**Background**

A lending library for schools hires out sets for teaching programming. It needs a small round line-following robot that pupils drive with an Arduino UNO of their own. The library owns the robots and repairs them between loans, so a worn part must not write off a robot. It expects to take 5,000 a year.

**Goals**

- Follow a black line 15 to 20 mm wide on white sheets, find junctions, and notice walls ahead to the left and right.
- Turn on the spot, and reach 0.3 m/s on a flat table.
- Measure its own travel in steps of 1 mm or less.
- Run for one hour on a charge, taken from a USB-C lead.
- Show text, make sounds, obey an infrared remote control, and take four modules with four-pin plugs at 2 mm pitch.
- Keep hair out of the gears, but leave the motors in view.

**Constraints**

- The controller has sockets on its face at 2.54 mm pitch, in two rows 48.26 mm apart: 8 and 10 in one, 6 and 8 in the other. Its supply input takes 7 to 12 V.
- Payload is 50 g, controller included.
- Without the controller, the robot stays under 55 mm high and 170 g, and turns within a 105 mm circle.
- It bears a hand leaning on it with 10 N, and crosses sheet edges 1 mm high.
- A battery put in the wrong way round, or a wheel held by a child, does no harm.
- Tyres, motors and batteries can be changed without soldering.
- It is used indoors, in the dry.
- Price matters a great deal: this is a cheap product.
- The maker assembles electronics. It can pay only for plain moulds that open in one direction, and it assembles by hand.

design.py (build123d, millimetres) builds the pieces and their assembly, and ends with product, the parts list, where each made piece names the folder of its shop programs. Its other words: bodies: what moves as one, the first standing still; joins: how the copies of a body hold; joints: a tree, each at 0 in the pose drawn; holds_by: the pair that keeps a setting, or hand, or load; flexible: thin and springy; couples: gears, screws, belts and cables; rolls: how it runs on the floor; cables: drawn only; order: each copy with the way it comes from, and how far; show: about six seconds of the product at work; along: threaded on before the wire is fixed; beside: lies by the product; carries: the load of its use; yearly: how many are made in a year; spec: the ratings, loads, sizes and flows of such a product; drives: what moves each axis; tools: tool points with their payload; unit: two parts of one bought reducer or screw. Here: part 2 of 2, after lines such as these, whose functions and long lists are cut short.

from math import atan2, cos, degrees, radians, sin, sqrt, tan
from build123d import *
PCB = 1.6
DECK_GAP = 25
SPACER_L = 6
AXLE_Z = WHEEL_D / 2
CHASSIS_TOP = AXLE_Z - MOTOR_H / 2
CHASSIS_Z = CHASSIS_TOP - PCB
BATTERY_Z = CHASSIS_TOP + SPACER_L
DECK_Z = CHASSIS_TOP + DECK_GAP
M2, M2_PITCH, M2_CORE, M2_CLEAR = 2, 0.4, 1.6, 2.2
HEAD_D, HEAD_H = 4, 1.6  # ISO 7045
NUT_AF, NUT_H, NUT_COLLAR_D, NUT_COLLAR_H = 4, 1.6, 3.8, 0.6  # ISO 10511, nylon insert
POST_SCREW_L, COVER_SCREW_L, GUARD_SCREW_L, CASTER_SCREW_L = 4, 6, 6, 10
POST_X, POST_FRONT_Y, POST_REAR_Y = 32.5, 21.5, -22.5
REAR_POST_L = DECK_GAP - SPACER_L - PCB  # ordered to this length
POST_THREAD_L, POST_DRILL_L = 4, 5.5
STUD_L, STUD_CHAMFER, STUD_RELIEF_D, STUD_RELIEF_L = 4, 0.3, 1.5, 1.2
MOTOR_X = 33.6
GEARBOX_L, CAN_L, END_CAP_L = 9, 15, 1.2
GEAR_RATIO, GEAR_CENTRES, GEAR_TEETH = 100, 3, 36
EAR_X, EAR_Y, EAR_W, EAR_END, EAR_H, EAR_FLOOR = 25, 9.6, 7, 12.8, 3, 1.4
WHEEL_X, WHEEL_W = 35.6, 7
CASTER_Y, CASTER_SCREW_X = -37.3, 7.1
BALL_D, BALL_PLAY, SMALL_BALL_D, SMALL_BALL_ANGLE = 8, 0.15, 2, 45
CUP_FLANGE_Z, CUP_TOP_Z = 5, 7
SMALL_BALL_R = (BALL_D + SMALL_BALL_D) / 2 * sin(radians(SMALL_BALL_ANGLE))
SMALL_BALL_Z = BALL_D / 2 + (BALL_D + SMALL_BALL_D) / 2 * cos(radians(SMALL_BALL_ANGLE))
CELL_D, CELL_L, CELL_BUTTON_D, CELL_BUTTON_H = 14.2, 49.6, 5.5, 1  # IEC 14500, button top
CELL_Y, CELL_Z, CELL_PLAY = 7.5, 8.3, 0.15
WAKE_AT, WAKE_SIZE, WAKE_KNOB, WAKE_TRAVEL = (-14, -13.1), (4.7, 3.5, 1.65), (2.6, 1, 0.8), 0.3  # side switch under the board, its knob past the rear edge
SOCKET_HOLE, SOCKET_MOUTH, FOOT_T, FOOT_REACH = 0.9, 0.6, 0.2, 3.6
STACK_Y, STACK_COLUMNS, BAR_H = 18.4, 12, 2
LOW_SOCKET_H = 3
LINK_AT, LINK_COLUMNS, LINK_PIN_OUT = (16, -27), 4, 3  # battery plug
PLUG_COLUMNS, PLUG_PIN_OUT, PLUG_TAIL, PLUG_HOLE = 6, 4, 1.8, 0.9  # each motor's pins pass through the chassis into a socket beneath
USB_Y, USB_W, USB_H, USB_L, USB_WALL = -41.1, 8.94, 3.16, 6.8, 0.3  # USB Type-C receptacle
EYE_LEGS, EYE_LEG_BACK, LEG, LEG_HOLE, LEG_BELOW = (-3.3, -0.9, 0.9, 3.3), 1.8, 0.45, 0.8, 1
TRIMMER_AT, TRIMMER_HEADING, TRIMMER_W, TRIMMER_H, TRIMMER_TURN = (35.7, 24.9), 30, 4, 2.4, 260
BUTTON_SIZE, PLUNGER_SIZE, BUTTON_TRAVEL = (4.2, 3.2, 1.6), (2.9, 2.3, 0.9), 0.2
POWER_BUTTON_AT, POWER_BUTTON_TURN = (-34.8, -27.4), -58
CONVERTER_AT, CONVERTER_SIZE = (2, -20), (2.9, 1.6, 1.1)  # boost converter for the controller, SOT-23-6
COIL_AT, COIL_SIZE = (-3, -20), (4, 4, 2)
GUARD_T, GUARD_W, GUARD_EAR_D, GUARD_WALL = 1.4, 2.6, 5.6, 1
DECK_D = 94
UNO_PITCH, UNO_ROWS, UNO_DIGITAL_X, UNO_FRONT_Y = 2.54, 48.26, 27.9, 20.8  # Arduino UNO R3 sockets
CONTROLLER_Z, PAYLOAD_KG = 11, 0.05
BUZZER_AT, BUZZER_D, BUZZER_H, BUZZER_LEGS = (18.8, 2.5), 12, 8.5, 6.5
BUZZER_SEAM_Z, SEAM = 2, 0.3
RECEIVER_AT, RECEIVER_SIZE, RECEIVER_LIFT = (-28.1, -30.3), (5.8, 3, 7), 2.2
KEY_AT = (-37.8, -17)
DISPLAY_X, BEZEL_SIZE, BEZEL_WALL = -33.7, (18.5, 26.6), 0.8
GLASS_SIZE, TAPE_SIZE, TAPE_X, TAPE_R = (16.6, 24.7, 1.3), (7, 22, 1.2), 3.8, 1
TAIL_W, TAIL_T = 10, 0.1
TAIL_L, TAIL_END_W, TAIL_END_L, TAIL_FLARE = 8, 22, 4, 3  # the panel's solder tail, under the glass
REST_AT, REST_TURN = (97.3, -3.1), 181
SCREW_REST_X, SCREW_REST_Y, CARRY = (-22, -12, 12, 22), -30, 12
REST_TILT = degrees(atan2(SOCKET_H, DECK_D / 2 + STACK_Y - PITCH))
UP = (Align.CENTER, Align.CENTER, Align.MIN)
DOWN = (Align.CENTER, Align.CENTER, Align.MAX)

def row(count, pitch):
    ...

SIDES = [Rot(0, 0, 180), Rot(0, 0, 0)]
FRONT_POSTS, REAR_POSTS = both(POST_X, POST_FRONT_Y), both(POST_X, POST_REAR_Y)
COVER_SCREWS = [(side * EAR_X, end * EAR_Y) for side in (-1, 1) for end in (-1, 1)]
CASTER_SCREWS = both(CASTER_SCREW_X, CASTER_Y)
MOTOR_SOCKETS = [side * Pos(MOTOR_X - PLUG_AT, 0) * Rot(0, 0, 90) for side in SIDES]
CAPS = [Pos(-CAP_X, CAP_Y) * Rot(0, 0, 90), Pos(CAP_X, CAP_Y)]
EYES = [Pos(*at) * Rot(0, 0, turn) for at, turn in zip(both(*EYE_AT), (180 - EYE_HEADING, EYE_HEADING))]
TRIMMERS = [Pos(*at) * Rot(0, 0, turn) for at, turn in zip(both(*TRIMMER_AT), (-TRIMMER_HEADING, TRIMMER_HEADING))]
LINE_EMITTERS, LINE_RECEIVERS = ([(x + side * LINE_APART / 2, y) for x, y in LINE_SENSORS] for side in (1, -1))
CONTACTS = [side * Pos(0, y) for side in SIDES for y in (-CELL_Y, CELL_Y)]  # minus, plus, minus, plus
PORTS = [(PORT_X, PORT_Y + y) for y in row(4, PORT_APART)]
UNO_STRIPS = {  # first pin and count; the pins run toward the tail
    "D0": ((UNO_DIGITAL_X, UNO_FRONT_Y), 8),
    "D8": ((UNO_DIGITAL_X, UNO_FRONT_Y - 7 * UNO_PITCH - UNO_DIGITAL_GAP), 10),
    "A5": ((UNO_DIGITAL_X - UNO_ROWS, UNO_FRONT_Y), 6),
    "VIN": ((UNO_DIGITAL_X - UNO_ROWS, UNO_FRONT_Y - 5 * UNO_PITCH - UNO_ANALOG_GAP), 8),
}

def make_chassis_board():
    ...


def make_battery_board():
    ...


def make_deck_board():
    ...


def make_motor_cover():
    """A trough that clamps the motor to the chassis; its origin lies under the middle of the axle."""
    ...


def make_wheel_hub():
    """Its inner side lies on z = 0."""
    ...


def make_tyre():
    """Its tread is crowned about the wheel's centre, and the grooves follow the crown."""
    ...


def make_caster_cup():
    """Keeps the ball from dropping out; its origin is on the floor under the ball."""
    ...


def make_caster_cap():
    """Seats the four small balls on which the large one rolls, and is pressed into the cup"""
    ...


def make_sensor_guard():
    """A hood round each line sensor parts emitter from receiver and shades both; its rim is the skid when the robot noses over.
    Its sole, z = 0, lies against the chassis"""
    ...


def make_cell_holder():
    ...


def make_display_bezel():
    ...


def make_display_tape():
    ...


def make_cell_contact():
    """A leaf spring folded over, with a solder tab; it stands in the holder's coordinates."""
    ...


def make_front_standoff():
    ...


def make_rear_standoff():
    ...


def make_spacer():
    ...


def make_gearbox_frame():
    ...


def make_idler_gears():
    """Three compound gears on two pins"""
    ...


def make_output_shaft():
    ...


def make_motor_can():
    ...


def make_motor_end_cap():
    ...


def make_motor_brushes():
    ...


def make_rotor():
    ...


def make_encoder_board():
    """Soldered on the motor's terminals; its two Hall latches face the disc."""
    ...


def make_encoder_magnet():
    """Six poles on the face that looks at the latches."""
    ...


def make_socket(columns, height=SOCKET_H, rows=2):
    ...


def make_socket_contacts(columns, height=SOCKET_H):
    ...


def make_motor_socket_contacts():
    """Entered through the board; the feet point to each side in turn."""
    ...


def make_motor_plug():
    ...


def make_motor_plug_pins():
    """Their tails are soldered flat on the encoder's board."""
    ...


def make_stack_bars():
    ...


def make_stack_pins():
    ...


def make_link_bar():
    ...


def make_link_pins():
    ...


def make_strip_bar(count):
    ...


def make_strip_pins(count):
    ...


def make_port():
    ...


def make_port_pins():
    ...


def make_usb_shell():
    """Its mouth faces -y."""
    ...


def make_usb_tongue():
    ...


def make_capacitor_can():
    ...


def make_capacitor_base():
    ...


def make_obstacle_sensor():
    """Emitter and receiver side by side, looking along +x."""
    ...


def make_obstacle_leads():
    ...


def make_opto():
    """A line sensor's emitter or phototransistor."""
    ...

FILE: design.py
def make_trimmer():
    with BuildPart() as trimmer:
        Box(TRIMMER_W, TRIMMER_W, TRIMMER_H, align=UP)
        with Locations((0, 0, TRIMMER_H)):
            Cylinder(1.25, 0.8, align=DOWN, mode=Mode.SUBTRACT)
    return trimmer.part


def make_trimmer_rotor():
    with BuildPart() as rotor:
        with Locations((0, 0, TRIMMER_H)):
            Cylinder(1.22, 0.8, align=DOWN)
            Box(1.9, 0.45, 0.8, mode=Mode.SUBTRACT)
    return rotor.part


def make_button():
    with BuildPart() as button:
        Box(*BUTTON_SIZE, align=UP)
        chamfer(button.edges().filter_by(Axis.Z), 0.3)
        with GridLocations(BUTTON_SIZE[0], 2.1, 2, 2):
            Box(0.7, 0.5, 0.5, align=UP)  # terminals
        with BuildSketch(Plane.XY.offset(BUTTON_SIZE[2])):
            SlotOverall(PLUNGER_SIZE[0] + 0.1, PLUNGER_SIZE[1] + 0.1)
        extrude(amount=-0.5 - BUTTON_TRAVEL, mode=Mode.SUBTRACT)
    return button.part


def make_plunger():
    with BuildPart() as plunger:
        with BuildSketch(Plane.XY.offset(BUTTON_SIZE[2] - 0.5)):
            SlotOverall(*PLUNGER_SIZE[:2])
        extrude(amount=PLUNGER_SIZE[2] + 0.5)
        fillet(plunger.edges().group_by(Axis.Z)[-1], 0.2)
    return plunger.part


def make_wake_switch():
    """It is pressed from -y."""
    with BuildPart() as switch:
        Box(*WAKE_SIZE, align=UP)
        with GridLocations(WAKE_SIZE[0], 1.7, 2, 2):
            Box(1.7, 0.6, FOOT_T, align=UP)  # terminals
        with Locations((0, -WAKE_SIZE[1] / 2, WAKE_SIZE[2] / 2)):
            Box(WAKE_KNOB[0] + 0.1, 2 * (WAKE_KNOB[1] + WAKE_TRAVEL), WAKE_KNOB[2] + 0.1, mode=Mode.SUBTRACT)
    return switch.part


def make_wake_knob():
    with BuildPart() as knob:
        with Locations((0, -WAKE_SIZE[1] / 2, WAKE_SIZE[2] / 2)):
            Box(WAKE_KNOB[0], 2 * WAKE_KNOB[1], WAKE_KNOB[2])
        fillet(knob.edges().filter_by(Axis.Z).group_by(Axis.Y)[0], 0.3)
    return knob.part


def make_boost_converter():
    with BuildPart() as converter:
        Box(*CONVERTER_SIZE, align=UP)
        with GridLocations(0.95, 2.1, 3, 2):
            Box(0.4, 0.7, FOOT_T, align=UP)  # terminals
    return converter.part


def make_boost_coil():
    with BuildPart() as coil:
        Box(*COIL_SIZE, align=UP)
        chamfer(coil.edges().filter_by(Axis.Z), 0.4)
    return coil.part


def make_buzzer():
    with BuildPart() as buzzer:
        Cylinder(BUZZER_D / 2, BUZZER_H, align=UP)
        fillet(buzzer.edges().sort_by(Axis.Z)[-1], 0.3)
        with Locations((0, 0, BUZZER_H)):
            Cylinder(1.1, 3, align=DOWN, mode=Mode.SUBTRACT)
        with Locations((0, 0, BUZZER_SEAM_Z)):
            Torus(BUZZER_D / 2, SEAM / 2, mode=Mode.SUBTRACT)  # between cap and base
        with GridLocations(0, BUZZER_LEGS, 1, 2):
            Cylinder(0.3, PCB + LEG_BELOW, align=DOWN)
    return buzzer.part


def make_receiver():
    with BuildPart() as receiver:
        with Locations((0, 0, RECEIVER_LIFT)):
            Box(*RECEIVER_SIZE, align=UP)
        chamfer(receiver.edges().filter_by(Axis.Y).group_by(Axis.Z)[-1], 0.5)
        with Locations((0, -RECEIVER_SIZE[1] / 2, RECEIVER_LIFT + RECEIVER_SIZE[2] / 2)):
            Sphere(2.1, arc_size1=0, rotation=(90, 0, 0))  # lens
    return receiver.part


def make_receiver_leads():
    with BuildPart() as leads:
        with Locations(*[(x, 0, RECEIVER_LIFT) for x in row(3, UNO_PITCH)]):
            Box(LEG, LEG, RECEIVER_LIFT + PCB + LEG_BELOW, align=DOWN)
    return leads.part


def make_display_glass():
    with BuildPart() as glass:
        with Locations((0, 0, TAPE_SIZE[2])):
            Box(*GLASS_SIZE, align=UP)
    return glass.part


def make_display_tail():
    """The flat cable folds under the glass, where it is soldered."""
    edge, high = -GLASS_SIZE[0] / 2, TAPE_SIZE[2] + GLASS_SIZE[2] - 0.3
    with BuildPart() as tail:
        with BuildSketch(Plane.XZ):
            with BuildLine():
                FilletPolyline((edge, high), (edge - 1.1, high), (edge - 1.1, TAIL_T / 2), (edge + TAIL_L, TAIL_T / 2), radius=0.8)
            trace(line_width=TAIL_T)
        extrude(amount=TAIL_W / 2, both=True)
        with BuildSketch():
            end, wide = edge + TAIL_L, edge + TAIL_L - TAIL_END_L
            half = [(wide - TAIL_FLARE, TAIL_W / 2), (wide, TAIL_END_W / 2), (end, TAIL_END_W / 2)]
            Polygon(*[(x, -y) for x, y in half], *reversed(half), align=None)
        extrude(amount=TAIL_T)
    return tail.part


# ---------------------------------------------------------------- bought: cells, balls and fasteners


def make_cell():
    """Its plus pole points to +z."""
    shoulder = CELL_L / 2 - CELL_BUTTON_H
    with BuildPart() as cell:
        with BuildSketch(Plane.XZ) as section:
            with Locations((0, -CELL_L / 2)):
                Rectangle(CELL_D / 2, CELL_L - CELL_BUTTON_H, align=Align.MIN)
                Rectangle(CELL_BUTTON_D / 2, CELL_L, align=Align.MIN)
            fillet(section.vertices().group_by(Axis.X)[-1], 0.7)
            with Locations((CELL_D / 2 + 1.3, shoulder - 2.8)):
                Circle(1.5, mode=Mode.SUBTRACT)  # crimp under the sleeve
        revolve(axis=Axis.Z)
    return cell.part


def make_ball(diameter):
    with BuildPart() as ball:
        Sphere(diameter / 2)
    return ball.part


def make_screw(length):
    with BuildPart() as screw:
        Cylinder(HEAD_D / 2, HEAD_H, align=UP)
        fillet(screw.edges().sort_by(Axis.Z)[-1], 0.9)
        Cylinder(M2 / 2, length, align=DOWN)
        chamfer(screw.edges().sort_by(Axis.Z)[0], 0.24)
        with Locations((0, 0, HEAD_H)):
            with PolarLocations(0, 2, angular_range=180):
                Box(2, 0.5, 1, align=DOWN, mode=Mode.SUBTRACT)
    return screw.part


def make_nut():
    with BuildPart() as nut:
        with BuildSketch():
            RegularPolygon(NUT_AF / 2, 6, major_radius=False)
        extrude(amount=NUT_H)
        Cylinder(NUT_COLLAR_D / 2, NUT_H + NUT_COLLAR_H, align=UP)
        fillet(nut.edges().sort_by(Axis.Z)[-1], 0.3)
        Hole(M2 / 2)
    return nut.part


# ---------------------------------------------------------------- placing

FLIP = Rot(0, 180, 0)
ALONG_AXLE = Plane.YZ.location
ON_CHASSIS = Pos(Z=CHASSIS_TOP)
UNDER_CHASSIS = [Pos(*at, CHASSIS_Z) * FLIP for at in REAR_POSTS]
UNDER_MOTORS = [Pos(Z=CHASSIS_Z) * place * FLIP for place in MOTOR_SOCKETS]
MOTOR_PLUGS = [Pos(Z=CHASSIS_TOP + BAR_H) * place * FLIP for place in MOTOR_SOCKETS]
MOTORS = [side * Pos(MOTOR_X, 0, AXLE_Z) * ALONG_AXLE for side in SIDES]
WHEELS = [side * Pos(WHEEL_X, 0, AXLE_Z) * ALONG_AXLE for side in SIDES]
ON_BATTERY = Pos(0, POST_REAR_Y, BATTERY_Z + PCB)
WAKE = Pos(0, POST_REAR_Y, BATTERY_Z) * Pos(*WAKE_AT) * FLIP
CASTER = Pos(0, CASTER_Y)
POWER_BUTTON = Pos(*POWER_BUTTON_AT, CHASSIS_TOP) * Rot(0, 0, POWER_BUTTON_TURN)
DECK_SEATED = Pos(Z=DECK_Z)
DECK = Pos(*REST_AT) * Rot(0, 0, REST_TURN) * Pos(Y=-DECK_D / 2) * Rot(REST_TILT, 0, 0) * Pos(Y=DECK_D / 2)
ON_DECK = DECK * Pos(Z=PCB)
STRIPS = {name: ON_DECK * Pos(x, y - (count - 1) * UNO_PITCH / 2) * Rot(0, 0, 90) for name, ((x, y), count) in UNO_STRIPS.items()}
DISPLAY = ON_DECK * Pos(DISPLAY_X, 0)
SCREW_SEATS = [Pos(*at, DECK_Z + PCB) for at in FRONT_POSTS + REAR_POSTS]


def laid_down(seat, x):
    at = Vector(REST_AT[0] + x, REST_AT[1] + SCREW_REST_Y, HEAD_D / 2)
    across = (seat.position - at).cross(Vector(0, 0, 1))
    return Pos(at) * Location((0, 0, 0), across, 90)


DECK_SCREWS = [laid_down(seat, x) for seat, x in zip(SCREW_SEATS, SCREW_REST_X)]


def seating(rest, seat):
    way = seat.position - rest.position
    turn = (seat * rest.inverse()).wrapped.Transformation().GetRotation()
    axis = Vector(turn.X(), turn.Y(), turn.Z()).normalized()
    angle = 2 * atan2(sqrt(1 - turn.W() ** 2), turn.W())
    lift = way.dot(axis) / axis.Z if abs(axis.Z) > 0.5 else way.Z
    across = way - Vector(0, 0, lift)
    return tuple(rest.position + across / 2 + axis.cross(across) / (2 * tan(angle / 2))), tuple(axis), degrees(angle), lift


if __name__ == "__main__":
    cover, hub, tyre, contact, cell = make_motor_cover(), make_wheel_hub(), make_tyre(), make_cell_contact(), make_cell()
    front_standoff, rear_standoff, spacer = make_front_standoff(), make_rear_standoff(), make_spacer()
    post_screw, cover_screw, guard_screw, caster_screw, nut = make_screw(POST_SCREW_L), make_screw(COVER_SCREW_L), make_screw(GUARD_SCREW_L), make_screw(CASTER_SCREW_L), make_nut()
    frame, idlers, shaft, can, end_cap = make_gearbox_frame(), make_idler_gears(), make_output_shaft(), make_motor_can(), make_motor_end_cap()
    brushes, rotor, magnet, small_ball = make_motor_brushes(), make_rotor(), make_encoder_magnet(), make_ball(SMALL_BALL_D)
    encoder, motor_plug, motor_pins = make_encoder_board(), make_motor_plug(), make_motor_plug_pins()
    motor_socket, motor_contacts = make_socket(PLUG_COLUMNS, LOW_SOCKET_H, rows=1), make_motor_socket_contacts()
    socket, socket_contacts = make_socket(STACK_COLUMNS), make_socket_contacts(STACK_COLUMNS)
    capacitor, capacitor_base, eye, eye_leads = make_capacitor_can(), make_capacitor_base(), make_obstacle_sensor(), make_obstacle_leads()
    opto, trimmer, trimmer_rotor, button, plunger = make_opto(), make_trimmer(), make_trimmer_rotor(), make_button(), make_plunger()
    port, port_pins, bar_8, pins_8 = make_port(), make_port_pins(), make_strip_bar(8), make_strip_pins(8)
    sockets = [Pos(0, STACK_Y, CHASSIS_TOP), DECK * Pos(0, STACK_Y) * FLIP]
    buttons = [POWER_BUTTON, ON_DECK * Pos(*KEY_AT)]
    assembly = Compound(children=[
        Pos(Z=CHASSIS_Z) * make_chassis_board(),  # Chassis board-1
        *[side * ON_CHASSIS * cover for side in SIDES],  # Motor cover
        *[place * hub for place in WHEELS],  # Wheel hub
        *[place * tyre for place in WHEELS],  # Tyre
        *[place * frame for place in MOTORS],  # Gearbox frame
        *[place * idlers for place in MOTORS],  # Idler gears
        *[place * shaft for place in MOTORS],  # Output shaft
        *[place * can for place in MOTORS],  # Motor can
        *[place * end_cap for place in MOTORS],  # Motor end cap
        *[place * brushes for place in MOTORS],  # Motor brushes
        *[place * rotor for place in MOTORS],  # Rotor
        *[place * magnet for place in MOTORS],  # Encoder magnet
        *[place * encoder for place in MOTORS],  # Encoder board
        *[place * motor_plug for place in MOTOR_PLUGS],  # Motor plug
        *[place * motor_pins for place in MOTOR_PLUGS],  # Motor plug pins
        *[place * motor_socket for place in UNDER_MOTORS],  # Motor socket
        *[place * motor_contacts for place in UNDER_MOTORS],  # Motor socket contacts
        CASTER * make_caster_cup(),  # Caster cup-1
        CASTER * make_caster_cap(),  # Caster cap-1
        CASTER * Pos(Z=BALL_D / 2) * make_ball(BALL_D),  # Caster ball-1
        *[CASTER * Rot(0, 0, 45 + 90 * k) * Pos(SMALL_BALL_R, 0, SMALL_BALL_Z) * small_ball for k in range(4)],  # Small ball
        *[Pos(*at, CHASSIS_TOP) * front_standoff for at in FRONT_POSTS],  # Front standoff
        *[Pos(*at, CHASSIS_TOP) * spacer for at in REAR_POSTS],  # Spacer
        *[Pos(*at, BATTERY_Z + PCB) * rear_standoff for at in REAR_POSTS],  # Rear standoff
        Pos(0, POST_REAR_Y, BATTERY_Z) * make_battery_board(),  # Battery board-1
        ON_BATTERY * make_cell_holder(),  # Cell holder-1
        *[ON_BATTERY * place * contact for place in CONTACTS],  # Cell contact
        *[ON_BATTERY * side * Pos(0, CELL_Y, CELL_Z) * ALONG_AXLE * cell for side in SIDES],  # Cell
        Pos(*LINK_AT, CHASSIS_TOP) * make_socket(LINK_COLUMNS, LOW_SOCKET_H),  # Battery socket-1
        Pos(*LINK_AT, CHASSIS_TOP) * make_socket_contacts(LINK_COLUMNS, LOW_SOCKET_H),  # Battery socket contacts-1
        Pos(*LINK_AT, BATTERY_Z) * FLIP * make_link_bar(),  # Battery plug-1
        Pos(*LINK_AT, BATTERY_Z) * FLIP * make_link_pins(),  # Battery plug pins-1
        WAKE * make_wake_switch(),  # Wake switch-1
        WAKE * make_wake_knob(),  # Wake knob-1
        *[place * socket for place in sockets],  # Stack socket
        *[place * socket_contacts for place in sockets],  # Stack socket contacts
        sockets[0] * make_stack_bars(),  # Stack header-1
        sockets[0] * make_stack_pins(),  # Stack header pins-1
        Pos(0, USB_Y, CHASSIS_TOP) * make_usb_shell(),  # USB socket-1
        Pos(0, USB_Y, CHASSIS_TOP) * make_usb_tongue(),  # USB tongue-1
        *[ON_CHASSIS * place * capacitor for place in CAPS],  # Capacitor
        *[ON_CHASSIS * place * capacitor_base for place in CAPS],  # Capacitor base
        *[ON_CHASSIS * place * eye for place in EYES],  # Obstacle sensor
        *[ON_CHASSIS * place * eye_leads for place in EYES],  # Obstacle sensor leads
        *[ON_CHASSIS * place * trimmer for place in TRIMMERS],  # Trimmer
        *[ON_CHASSIS * place * trimmer_rotor for place in TRIMMERS],  # Trimmer rotor
        *[Pos(*at, CHASSIS_Z) * FLIP * opto for at in LINE_EMITTERS],  # Line emitter
        *[Pos(*at, CHASSIS_Z) * FLIP * opto for at in LINE_RECEIVERS],  # Line receiver
        Pos(Z=CHASSIS_Z) * make_sensor_guard(),  # Sensor guard-1
        *[place * button for place in buttons],  # Button
        *[place * plunger for place in buttons],  # Button plunger
        ON_CHASSIS * Pos(*CONVERTER_AT) * make_boost_converter(),  # Boost converter-1
        ON_CHASSIS * Pos(*COIL_AT) * make_boost_coil(),  # Boost coil-1
        DECK * make_deck_board(),  # Deck board-1
        STRIPS["D8"] * make_strip_bar(10),  # Ten-pin strip-1
        STRIPS["D8"] * make_strip_pins(10),  # Ten-pin strip pins-1
        *[STRIPS[name] * bar_8 for name in ("D0", "VIN")],  # Eight-pin strip
        *[STRIPS[name] * pins_8 for name in ("D0", "VIN")],  # Eight-pin strip pins
        STRIPS["A5"] * make_strip_bar(6),  # Six-pin strip-1
        STRIPS["A5"] * make_strip_pins(6),  # Six-pin strip pins-1
        *[ON_DECK * Pos(*at) * port for at in PORTS],  # Port
        *[ON_DECK * Pos(*at) * port_pins for at in PORTS],  # Port pins
        ON_DECK * Pos(*BUZZER_AT) * make_buzzer(),  # Buzzer-1
        ON_DECK * Pos(*RECEIVER_AT) * make_receiver(),  # Receiver-1
        ON_DECK * Pos(*RECEIVER_AT) * make_receiver_leads(),  # Receiver leads-1
        DISPLAY * Pos(TAPE_X, 0) * make_display_tape(),  # Display tape-1
        DISPLAY * make_display_glass(),  # Display glass-1
        DISPLAY * make_display_tail(),  # Display tail-1
        DISPLAY * make_display_bezel(),  # Display bezel-1
        *[place * post_screw for place in UNDER_CHASSIS + DECK_SCREWS],  # Post screw
        *[Pos(*at, CHASSIS_Z) * FLIP * cover_screw for at in COVER_SCREWS],  # Cover screw
        *[Pos(*at, CHASSIS_Z - GUARD_T) * FLIP * guard_screw for at in FRONT_POSTS],  # Guard screw
        *[Pos(*at, CUP_FLANGE_Z) * FLIP * caster_screw for at in CASTER_SCREWS],  # Caster screw
        *[Pos(*at, CHASSIS_TOP + EAR_FLOOR) * nut for at in COVER_SCREWS],  # Nut
        *[Pos(*at, CHASSIS_TOP) * Rot(0, 0, 30) * nut for at in CASTER_SCREWS],  # Nut
    ])


def copies(name, *numbers):
    return [f"{name}-{k}" for k in numbers]


def bought(name, material, finish, grams):
    return {"bought": name, "material": material, "finish": finish, "grams": grams}


def m2(male, z0, z1):
    return {"male": male, "d": M2, "pitch": M2_PITCH, "from": [0, 0, z0], "to": [0, 0, z1]}


def put(names, way=(0, 0, 1), travel=30):
    return {"put": names, "from": list(way), "travel": travel}


SOLDER_MASK = "#20222b plastic"
GEARMOTOR = "gearbox 100:1 on N20 motor 6 V 0.4 A, 200 rpm, with six-pole quadrature Hall encoder and six-pin header"
MOTOR_PARTS = ["Gearbox frame", "Idler gears", "Output shaft", "Motor can", "Motor end cap", "Motor brushes", "Rotor", "Encoder magnet", "Encoder board", "Motor plug", "Motor plug pins"]
UNITS = {  # bought board parts: the name they are sold by, then each piece with its material, finish and grams; the last one is soldered
    "pin socket 2x12, 2 mm pitch, SMD, 2 A": [("Stack socket", "PA6", "black plastic", 0.5), ("Stack socket contacts", "phosphor bronze", "tin", 0.4)],
    "stacking pin header 2x12, 2 mm pitch, 22.5 mm long, 2 A": [("Stack header", "PA6", "black plastic", 0.5), ("Stack header pins", "brass", "nickel", 1.15)],
    "pin socket 2x4, 2 mm pitch, SMD, 3 mm high, 2 A": [("Battery socket", "PA6", "black plastic", 0.17), ("Battery socket contacts", "phosphor bronze", "tin", 0.14)],
    "pin socket 1x6, 2 mm pitch, SMD, 3 mm high, bottom entry, 2 A": [("Motor socket", "PA6", "black plastic", 0.1), ("Motor socket contacts", "phosphor bronze", "tin", 0.1)],
    "pin header 2x4, 2 mm pitch, SMD, 2 A": [("Battery plug", "PA6", "black plastic", 0.05), ("Battery plug pins", "brass", "tin", 0.1)],
    "pin header 1x10, 2.54 mm pitch, reflow type with 1.4 mm tails": [("Ten-pin strip", "PA6", "black plastic", 0.2), ("Ten-pin strip pins", "brass", "nickel", 0.35)],
    "pin header 1x8, 2.54 mm pitch, reflow type with 1.4 mm tails": [("Eight-pin strip", "PA6", "black plastic", 0.16), ("Eight-pin strip pins", "brass", "nickel", 0.28)],
    "pin header 1x6, 2.54 mm pitch, reflow type with 1.4 mm tails": [("Six-pin strip", "PA6", "black plastic", 0.12), ("Six-pin strip pins", "brass", "nickel", 0.21)],
    "PH 2.0 header, 4 pins, upright": [("Port", "PA6", "black plastic", 0.15), ("Port pins", "brass", "tin", 0.07)],
    "USB-C receptacle, 6 pins, 5 V 3 A": [("USB tongue", "PA6", "black plastic", 0.1), ("USB socket", "stainless steel", "nickel", 0.4)],
    "electrolytic capacitor 220 uF 16 V, 6.3 x 7.7 SMD": [("Capacitor base", "PA6", "black plastic", 0.05), ("Capacitor", "aluminium", "aluminium", 0.35)],
    "reflective infrared sensor ST188": [("Obstacle sensor", "ABS", "black plastic", 0.3), ("Obstacle sensor leads", "copper", "tin", 0.05)],
    "trimmer 10 k, 4 mm SMD": [("Trimmer rotor", "PA6", "white plastic", 0.01), ("Trimmer", "ceramic", "nickel", 0.1)],
    "tactile switch 4.2 x 3.2 x 2.5 SMD, 1.6 N": [("Button plunger", "PA6", "black plastic", 0.01), ("Button", "PA6", "#dcdad4 plastic", 0.05)],
    "tactile switch 4.7 x 3.5 x 1.65 SMD, side push, 1.6 N": [("Wake knob", "PA6", "black plastic", 0.003), ("Wake switch", "PA6", "black plastic", 0.05)],
    "infrared receiver 38 kHz 5 V": [("Receiver", "epoxy", "black plastic", 0.25), ("Receiver leads", "copper", "tin", 0.03)],
    "OLED display 0.96 inch, 128 x 64, 24.7 x 16.6 x 1.3, 3.3 V, 30-contact solder tail": [("Display glass", "glass", "#33262f plastic", 1.3), ("Display tail", "polyimide", "#d8c9a0 plastic", 0.03)],
}
CHASSIS_PARTS = [["Stack socket-1", "Stack socket contacts-1"], ["Battery socket-1", "Battery socket contacts-1"], ["USB tongue-1", "USB socket-1"], ["Button plunger-1", "Button-1"], ["Boost converter-1"], ["Boost coil-1"],
                 *[[f"{a}-{k}", f"{b}-{k}"] for a, b in (("Capacitor base", "Capacitor"), ("Obstacle sensor", "Obstacle sensor leads"), ("Trimmer rotor", "Trimmer")) for k in (1, 2)]]
DECK_PARTS = [["Ten-pin strip-1", "Ten-pin strip pins-1"], ["Six-pin strip-1", "Six-pin strip pins-1"], *[[f"Eight-pin strip-{k}", f"Eight-pin strip pins-{k}"] for k in (1, 2)],
              *[[f"Port-{k}", f"Port pins-{k}"] for k in (1, 2, 3, 4)], ["Buzzer-1"], ["Receiver-1", "Receiver leads-1"], ["Button plunger-2", "Button-2"], ["Display glass-1", "Display tail-1"]]
LINE_PARTS = copies("Line emitter", 1, 2, 3, 4, 5) + copies("Line receiver", 1, 2, 3, 4, 5)
MOTOR_SOCKET_PARTS = [[f"Motor socket-{k}", f"Motor socket contacts-{k}"] for k in (1, 2)]
LOOSE_SCREWS = copies("Post screw", 3, 4, 5, 6)
DECK_SOCKET = ["Stack socket-2", "Stack socket contacts-2"]
DRIVES = [("left", 1, -1), ("right", 2, 1)]
SCREW_WAYS = {f"deck screw {k}": seating(rest, seat) for k, (rest, seat) in enumerate(zip(DECK_SCREWS, SCREW_SEATS), 1)}
DECK_WAY = {"deck": seating(DECK, DECK_SEATED)}


def by_hand(ways, first):
    return [{"name": name, "type": "turn-slide", "on": "chassis", "moves": name, "at": at, "axis": [0, 0, 1], "about": about, "loose": True,
             "range": {"slide": [0, lift + CARRY], "turn": [0, angle]}, "after": first | {f"{name}.slide": lift + CARRY}} for name, (at, about, angle, lift) in ways.items()]


def fitted(ways, seconds):
    return [{"move": {f"{name}.slide": lift + CARRY for name, (*_, lift) in ways.items()}, "seconds": seconds},
            {"move": {f"{name}.turn": angle for name, (*_, angle, _) in ways.items()}, "seconds": seconds},
            {"move": {f"{name}.slide": lift for name, (*_, lift) in ways.items()}, "seconds": seconds}]


product = {
    "name": "Line-following teaching robot",
    "yearly": 5000,
    "pieces": {
        "Chassis board": {"folder": "chassis_board", "material": "FR4", "finish": SOLDER_MASK},
        "Battery board": {"folder": "battery_board", "material": "FR4", "finish": SOLDER_MASK},
        "Deck board": {"folder": "deck_board", "material": "FR4", "finish": SOLDER_MASK},
        "Motor cover": {"folder": "motor_cover", "material": "ABS", "finish": "clear plastic"},
        "Wheel hub": {"folder": "wheel_hub", "material": "ABS", "finish": "#303238 plastic"},
        "Tyre": {"folder": "tyre", "material": "rubber NR", "finish": "#3c3d45 rubber"},
        "Caster cup": {"folder": "caster_cup", "material": "acetal (POM)", "finish": "grey plastic"},
        "Caster cap": {"folder": "caster_cap", "material": "acetal (POM)", "finish": "grey plastic"},
        "Sensor guard": {"folder": "sensor_guard", "material": "ABS", "finish": "black plastic"},
        "Cell holder": {"folder": "cell_holder", "material": "PA6-GF30 V0", "finish": "#35353c plastic"},
        "Cell contact": {"folder": "cell_contact", "material": "stainless spring steel 301", "finish": "nickel", "flexible": True},
        "Display bezel": {"folder": "display_bezel", "material": "PA6", "finish": "black plastic"},
        "Display tape": {"folder": "display_tape", "material": "foam", "finish": "black foam"},
        "Front standoff": bought(f"knurled brass standoff M2 x {DECK_GAP}, female", "brass", "brass", 1.3) | {"threads": [m2(False, 0, POST_THREAD_L), m2(False, DECK_GAP, DECK_GAP - POST_THREAD_L)]},
        "Rear standoff": bought(f"knurled brass standoff M2 x {REAR_POST_L:g} + {STUD_L}, male-female", "brass", "brass", 1) | {"threads": [m2(True, -STUD_RELIEF_L, -STUD_L), m2(False, REAR_POST_L, REAR_POST_L - POST_THREAD_L)]},
        "Spacer": bought(f"knurled brass standoff M2 x {SPACER_L}, tapped through", "brass", "brass", 0.2) | {"threads": [m2(False, 0, SPACER_L)]},
        "Gearbox frame": bought(GEARMOTOR, "brass", "brass", 2.4),
        "Idler gears": bought(GEARMOTOR, "steel", "steel", 0.4),
        "Output shaft": bought(GEARMOTOR, "steel", "steel", 0.7),
        "Motor can": bought(GEARMOTOR, "steel", "zinc steel", 3.8),
        "Motor end cap": bought(GEARMOTOR, "PA6", "black plastic", 0.2),
        "Motor brushes": bought(GEARMOTOR, "phosphor bronze", "tin", 0.045),
        "Rotor": bought(GEARMOTOR, "copper", "copper", 2),
        "Encoder magnet": bought(GEARMOTOR, "bonded ferrite", "dark grey plastic", 0.45),
        "Encoder board": bought(GEARMOTOR, "FR4", "green plastic", 0.16),
        "Motor plug": bought(GEARMOTOR, "PA6", "black plastic", 0.05),
        "Motor plug pins": bought(GEARMOTOR, "brass", "tin", 0.1),
        "Cell": bought("lithium-ion cell 14500, 3.7 V 800 mAh, button top", "steel", "#d6d8dc paint", 19),
        "Line emitter": bought("infrared LED 940 nm 50 mA, 3528 with dome lens", "epoxy", "white plastic", 0.04),
        "Line receiver": bought("infrared phototransistor 940 nm, 3528 with dome lens", "epoxy", "black plastic", 0.04),
        "Buzzer": bought("magnetic buzzer 12 x 8.5, 5 V 30 mA", "PBT", "black plastic", 1.6),
        "Boost converter": bought("boost converter 1.2 MHz, 2 to 24 V in, adjustable output set to 9 V, SOT-23-6", "epoxy", "black plastic", 0.015),
        "Boost coil": bought("shielded inductor 10 uH 1 A, 4 x 4 x 2 SMD", "bonded ferrite", "dark grey plastic", 0.12),
        **{piece: bought(name, *look) for name, parts in UNITS.items() for piece, *look in parts},
        "Caster ball": {"bought": f"BALL {BALL_D}"},
        "Small ball": {"bought": f"BALL {SMALL_BALL_D}"},
        "Post screw": {"bought": f"ISO7045 M2x{POST_SCREW_L}", "finish": "blackened steel"},
        "Cover screw": {"bought": f"ISO7045 M2x{COVER_SCREW_L}", "finish": "blackened steel"},
        "Guard screw": {"bought": f"ISO7045 M2x{GUARD_SCREW_L}", "finish": "blackened steel"},
        "Caster screw": {"bought": f"ISO7045 M2x{CASTER_SCREW_L}", "finish": "blackened steel"},
        "Nut": {"bought": "ISO10511 M2", "finish": "blackened steel"},
    },
    "bodies": {
        "chassis": ["Chassis board-1"],
        **{f"{side} wheel": [f"Output shaft-{k}", f"Wheel hub-{k}", f"Tyre-{k}"] for side, k, _ in DRIVES},
        **{f"{side} rotor": [f"Rotor-{k}", f"Encoder magnet-{k}"] for side, k, _ in DRIVES},
        "caster ball": ["Caster ball-1"],
        "power button": ["Button plunger-1"],
        "wake button": ["Wake knob-1"],
        "key": ["Button plunger-2"],
        **{f"{side} trimmer": [f"Trimmer rotor-{k}"] for side, k, _ in DRIVES},
        "deck": ["Deck board-1", "Display tape-1", "Display bezel-1", *DECK_SOCKET, *[name for part in DECK_PARTS for name in part if name != "Button plunger-2"]],
        **{name: [screw] for name, screw in zip(SCREW_WAYS, LOOSE_SCREWS)},
    },
    "joins": [
        *[[part[-1], "Chassis board-1", "solder"] for part in CHASSIS_PARTS + MOTOR_SOCKET_PARTS],
        *[[name, "Chassis board-1", "solder"] for name in LINE_PARTS],
        *[[part[-1], "Deck board-1", "solder"] for part in [*DECK_PARTS, DECK_SOCKET]],
        *[[name, "Battery board-1", "solder"] for name in ["Battery plug pins-1", "Wake switch-1", *copies("Cell contact", 1, 2, 3, 4)]],
        *[[name, "Cell holder-1", "rests"] for name in copies("Cell", 1, 2)],  # each lies in its trough, but it is its two sprung contacts that hold it
        ["Stack header pins-1", "Stack socket contacts-1", "press"],  # plugged into sprung contacts, and pulled out by hand
        *[[f"Motor plug pins-{k}", f"Motor socket contacts-{k}", "press"] for k in (1, 2)],  # plugged in likewise
        *[[a, b, "press"] for a, b in (("Stack header-1", "Stack header pins-1"), CHASSIS_PARTS[0], CHASSIS_PARTS[1], CHASSIS_PARTS[2], DECK_SOCKET, *MOTOR_SOCKET_PARTS)],  # as sold
        ["Caster cap-1", "Caster cup-1", "press"],
        *[[f"{a}-{k}", f"{b}-{k}", "press"] for a, b in (("Wheel hub", "Output shaft"), ("Encoder magnet", "Rotor")) for k in (1, 2)],
        *[[f"Tyre-{k}", f"Wheel hub-{k}", "press"] for k in (1, 2)],  # stretched over the rim and its ridge
        *[[f"Motor cover-{k}", f"Gearbox frame-{k}", "press"] for k in (1, 2)],  # the cover's two screws draw it onto the chassis, and its ribs onto the gearbox
        ["Display tape-1", "Deck board-1", "glue"], ["Display glass-1", "Display tape-1", "glue"], ["Display bezel-1", "Display glass-1", "glue"],
    ],
    "joints": [
        *[{"name": f"{side} {part}", "type": "hinge", "on": "chassis", "moves": f"{side} {part}", "at": [way * x, 0, AXLE_Z], "axis": [-1, 0, 0]}
          for part, x in (("wheel", MOTOR_X), ("rotor", MOTOR_X - GEARBOX_L)) for side, _, way in DRIVES],
        {"name": "caster", "type": "hinge", "on": "chassis", "moves": "caster ball", "at": [0, CASTER_Y, BALL_D / 2], "axis": [-1, 0, 0]},  # it rolls every way, and its small balls with it
        {"name": "power", "type": "slide", "on": "chassis", "moves": "power button", "at": [*POWER_BUTTON_AT, CHASSIS_TOP + BUTTON_SIZE[2]], "axis": [0, 0, -1], "range": [0, BUTTON_TRAVEL]},
        {"name": "wake", "type": "slide", "on": "chassis", "moves": "wake button", "at": tuple((WAKE * Pos(0, -WAKE_SIZE[1] / 2, WAKE_SIZE[2] / 2)).position), "axis": [0, 1, 0], "range": [0, WAKE_TRAVEL]},
        *[{"name": f"{side} range", "type": "hinge", "on": "chassis", "moves": f"{side} trimmer", "at": [way * TRIMMER_AT[0], TRIMMER_AT[1], CHASSIS_TOP + TRIMMER_H], "axis": [0, 0, 1],
           "range": [-TRIMMER_TURN / 2, TRIMMER_TURN / 2], "holds_by": [f"Trimmer rotor-{k}", f"Trimmer-{k}"]} for side, k, way in DRIVES],
        *by_hand(DECK_WAY, {}),
        *by_hand(SCREW_WAYS, {"deck.turn": DECK_WAY["deck"][2], "deck.slide": DECK_WAY["deck"][3]}),
        {"name": "key", "type": "slide", "on": "deck", "moves": "key", "at": tuple((ON_DECK * Pos(*KEY_AT, BUTTON_SIZE[2])).position), "axis": tuple(-Plane(DECK).z_dir), "range": [0, BUTTON_TRAVEL]},
    ],

    "couples": [{"follows": f"{side} rotor", "drive": f"{side} wheel", "ratio": GEAR_RATIO, "between": [f"Rotor-{k}", f"Output shaft-{k}"], "unit": True} for side, k, _ in DRIVES],
    "drives": [{"joint": f"{side} wheel", "by": [f"Gearbox frame-{k}", f"Output shaft-{k}"], "rated": 0.015, "peak": 0.06, "speed": 1200} for side, k, _ in DRIVES],
    "tools": [{"on": "Deck board-1", "at": tuple((ON_DECK * Pos(Z=CONTROLLER_Z)).position), "payload_kg": PAYLOAD_KG}],
    "carries": [{"on": copies("Front standoff", 1, 2) + copies("Rear standoff", 1, 2), "newtons": 10}],  # deck, payload and a finger on the key
    "rolls": {"along": [0, 1, 0], "wheels": [["left wheel", "Tyre-1"], ["right wheel", "Tyre-2"], ["caster", "Caster ball-1"]]},
    "beside": LOOSE_SCREWS,
    # Rails
    #   VBAT 7.4 V: two cells in series with a 2 A resettable fuse between them, through reverse guard and protector, down the battery plug.
    #        The protector opens the minus line and the mid-point's balance line together.
    #   VSW  7.4 V, 1.2 A at stall: VBAT behind the power button's latch, which starts softly and cuts motors and logic together.
    #   VIN  9 V, 0.1 A: VSW through the boost converter to the controller. The converter's output diode lets neither the controller's USB lead nor its adapter feed motors or cells.
    #   +5V  0.2 A: regulator on the chassis, for sensors, encoders, bridges' logic, buzzer, receiver and ports.   +3V3  30 mA: regulator on the deck, for the display.
    #   VBUS 5 V, 1 A: USB-C, to the boost charger, which gives the cells 8.4 V, balances them by their mid-point and watches their thermistor.
    # Each 6 V motor hangs on a DRV8838 bridge (1.8 A) behind its own resettable fuse: that bears the 0.13 A of the rated torque,
    # and opens on the 0.4 A of a held wheel. 80 % PWM gives its 200 rpm. Direction and PWM come from D4 to D7, down the stack header.
    # Each motor and its encoder plug into the chassis by six pins, which fit one way only; the encoders reach D2, A2 and D3, A3 by the header.
    # Line and obstacle sensors are soldered to the chassis and read over I2C. There is no brake and no fan, and no loose lead.
    "cables": [],
    "order": [
        put(["Chassis board-1"]),
        *[put(part) for part in CHASSIS_PARTS],
        put(LINE_PARTS, (0, 0, -1)),
        *[put(part, (0, 0, -1)) for part in MOTOR_SOCKET_PARTS],
        {"group": "caster", "steps": [put(["Caster cap-1"]), *[put(names, (0, 0, -1)) for names in (copies("Small ball", 1, 2, 3, 4), ["Caster ball-1"], ["Caster cup-1"])]]},  # filled and shut upside down
        put(["@caster"], (0, 0, -1)),
        put(copies("Caster screw", 1, 2), (0, 0, -1)),
        put(copies("Nut", 5, 6)),
        *[put([f"{part}-{k}" for part in MOTOR_PARTS]) for k in (1, 2)],
        put(copies("Motor cover", 1, 2)),
        put(copies("Nut", 1, 2, 3, 4)),
        put(copies("Cover screw", 1, 2, 3, 4), (0, 0, -1)),
        *[step for side, k, way in DRIVES for step in (
            {"group": f"{side} wheel", "steps": [put([f"Wheel hub-{k}"]), put([f"Tyre-{k}"], (way, 0, 0))]},
            put([f"@{side} wheel"], (way, 0, 0)))],
        put(["Sensor guard-1"], (0, 0, -1)),
        put(copies("Guard screw", 1, 2) + copies("Post screw", 1, 2), (0, 0, -1)),
        put(copies("Front standoff", 1, 2) + copies("Spacer", 1, 2)),
        {"group": "battery", "steps": [put(["Battery board-1"]), put(["Battery plug-1", "Battery plug pins-1"], (0, 0, -1)), put(["Wake switch-1", "Wake knob-1"], (0, 0, -1)),
                                       put(["Cell holder-1"]), put(copies("Cell contact", 1, 2, 3, 4))]},
        put(["@battery"]),
        put(copies("Rear standoff", 1, 2)),
        put(["Stack header-1", "Stack header pins-1"]),
        put(copies("Cell", 1, 2)),
        {"group": "deck", "steps": [put(["Deck board-1"]), put(DECK_SOCKET, (0, 0, -1)), put(["Display tape-1"]),
                                    *[put(part, tuple(Plane(DECK).z_dir)) for part in [*DECK_PARTS, ["Display bezel-1"]]]]},
        put(LOOSE_SCREWS),
        put(["@deck"]),
    ],
    "show": [
        *fitted(DECK_WAY, 0.4),
        *fitted(SCREW_WAYS, 0.2),
        {"move": {"wake": WAKE_TRAVEL}, "seconds": 0.1},
        {"move": {"wake": 0, "power": BUTTON_TRAVEL}, "seconds": 0.2},
        {"move": {"power": 0}, "light": True, "seconds": 0.2},
        {"move": {"roll": 300}, "seconds": 2},
        {"move": {"roll": 100}, "seconds": 1.5},
    ],
    "spec": {"grams": 140, "volts": 7.4, "run_hours": 1},
}
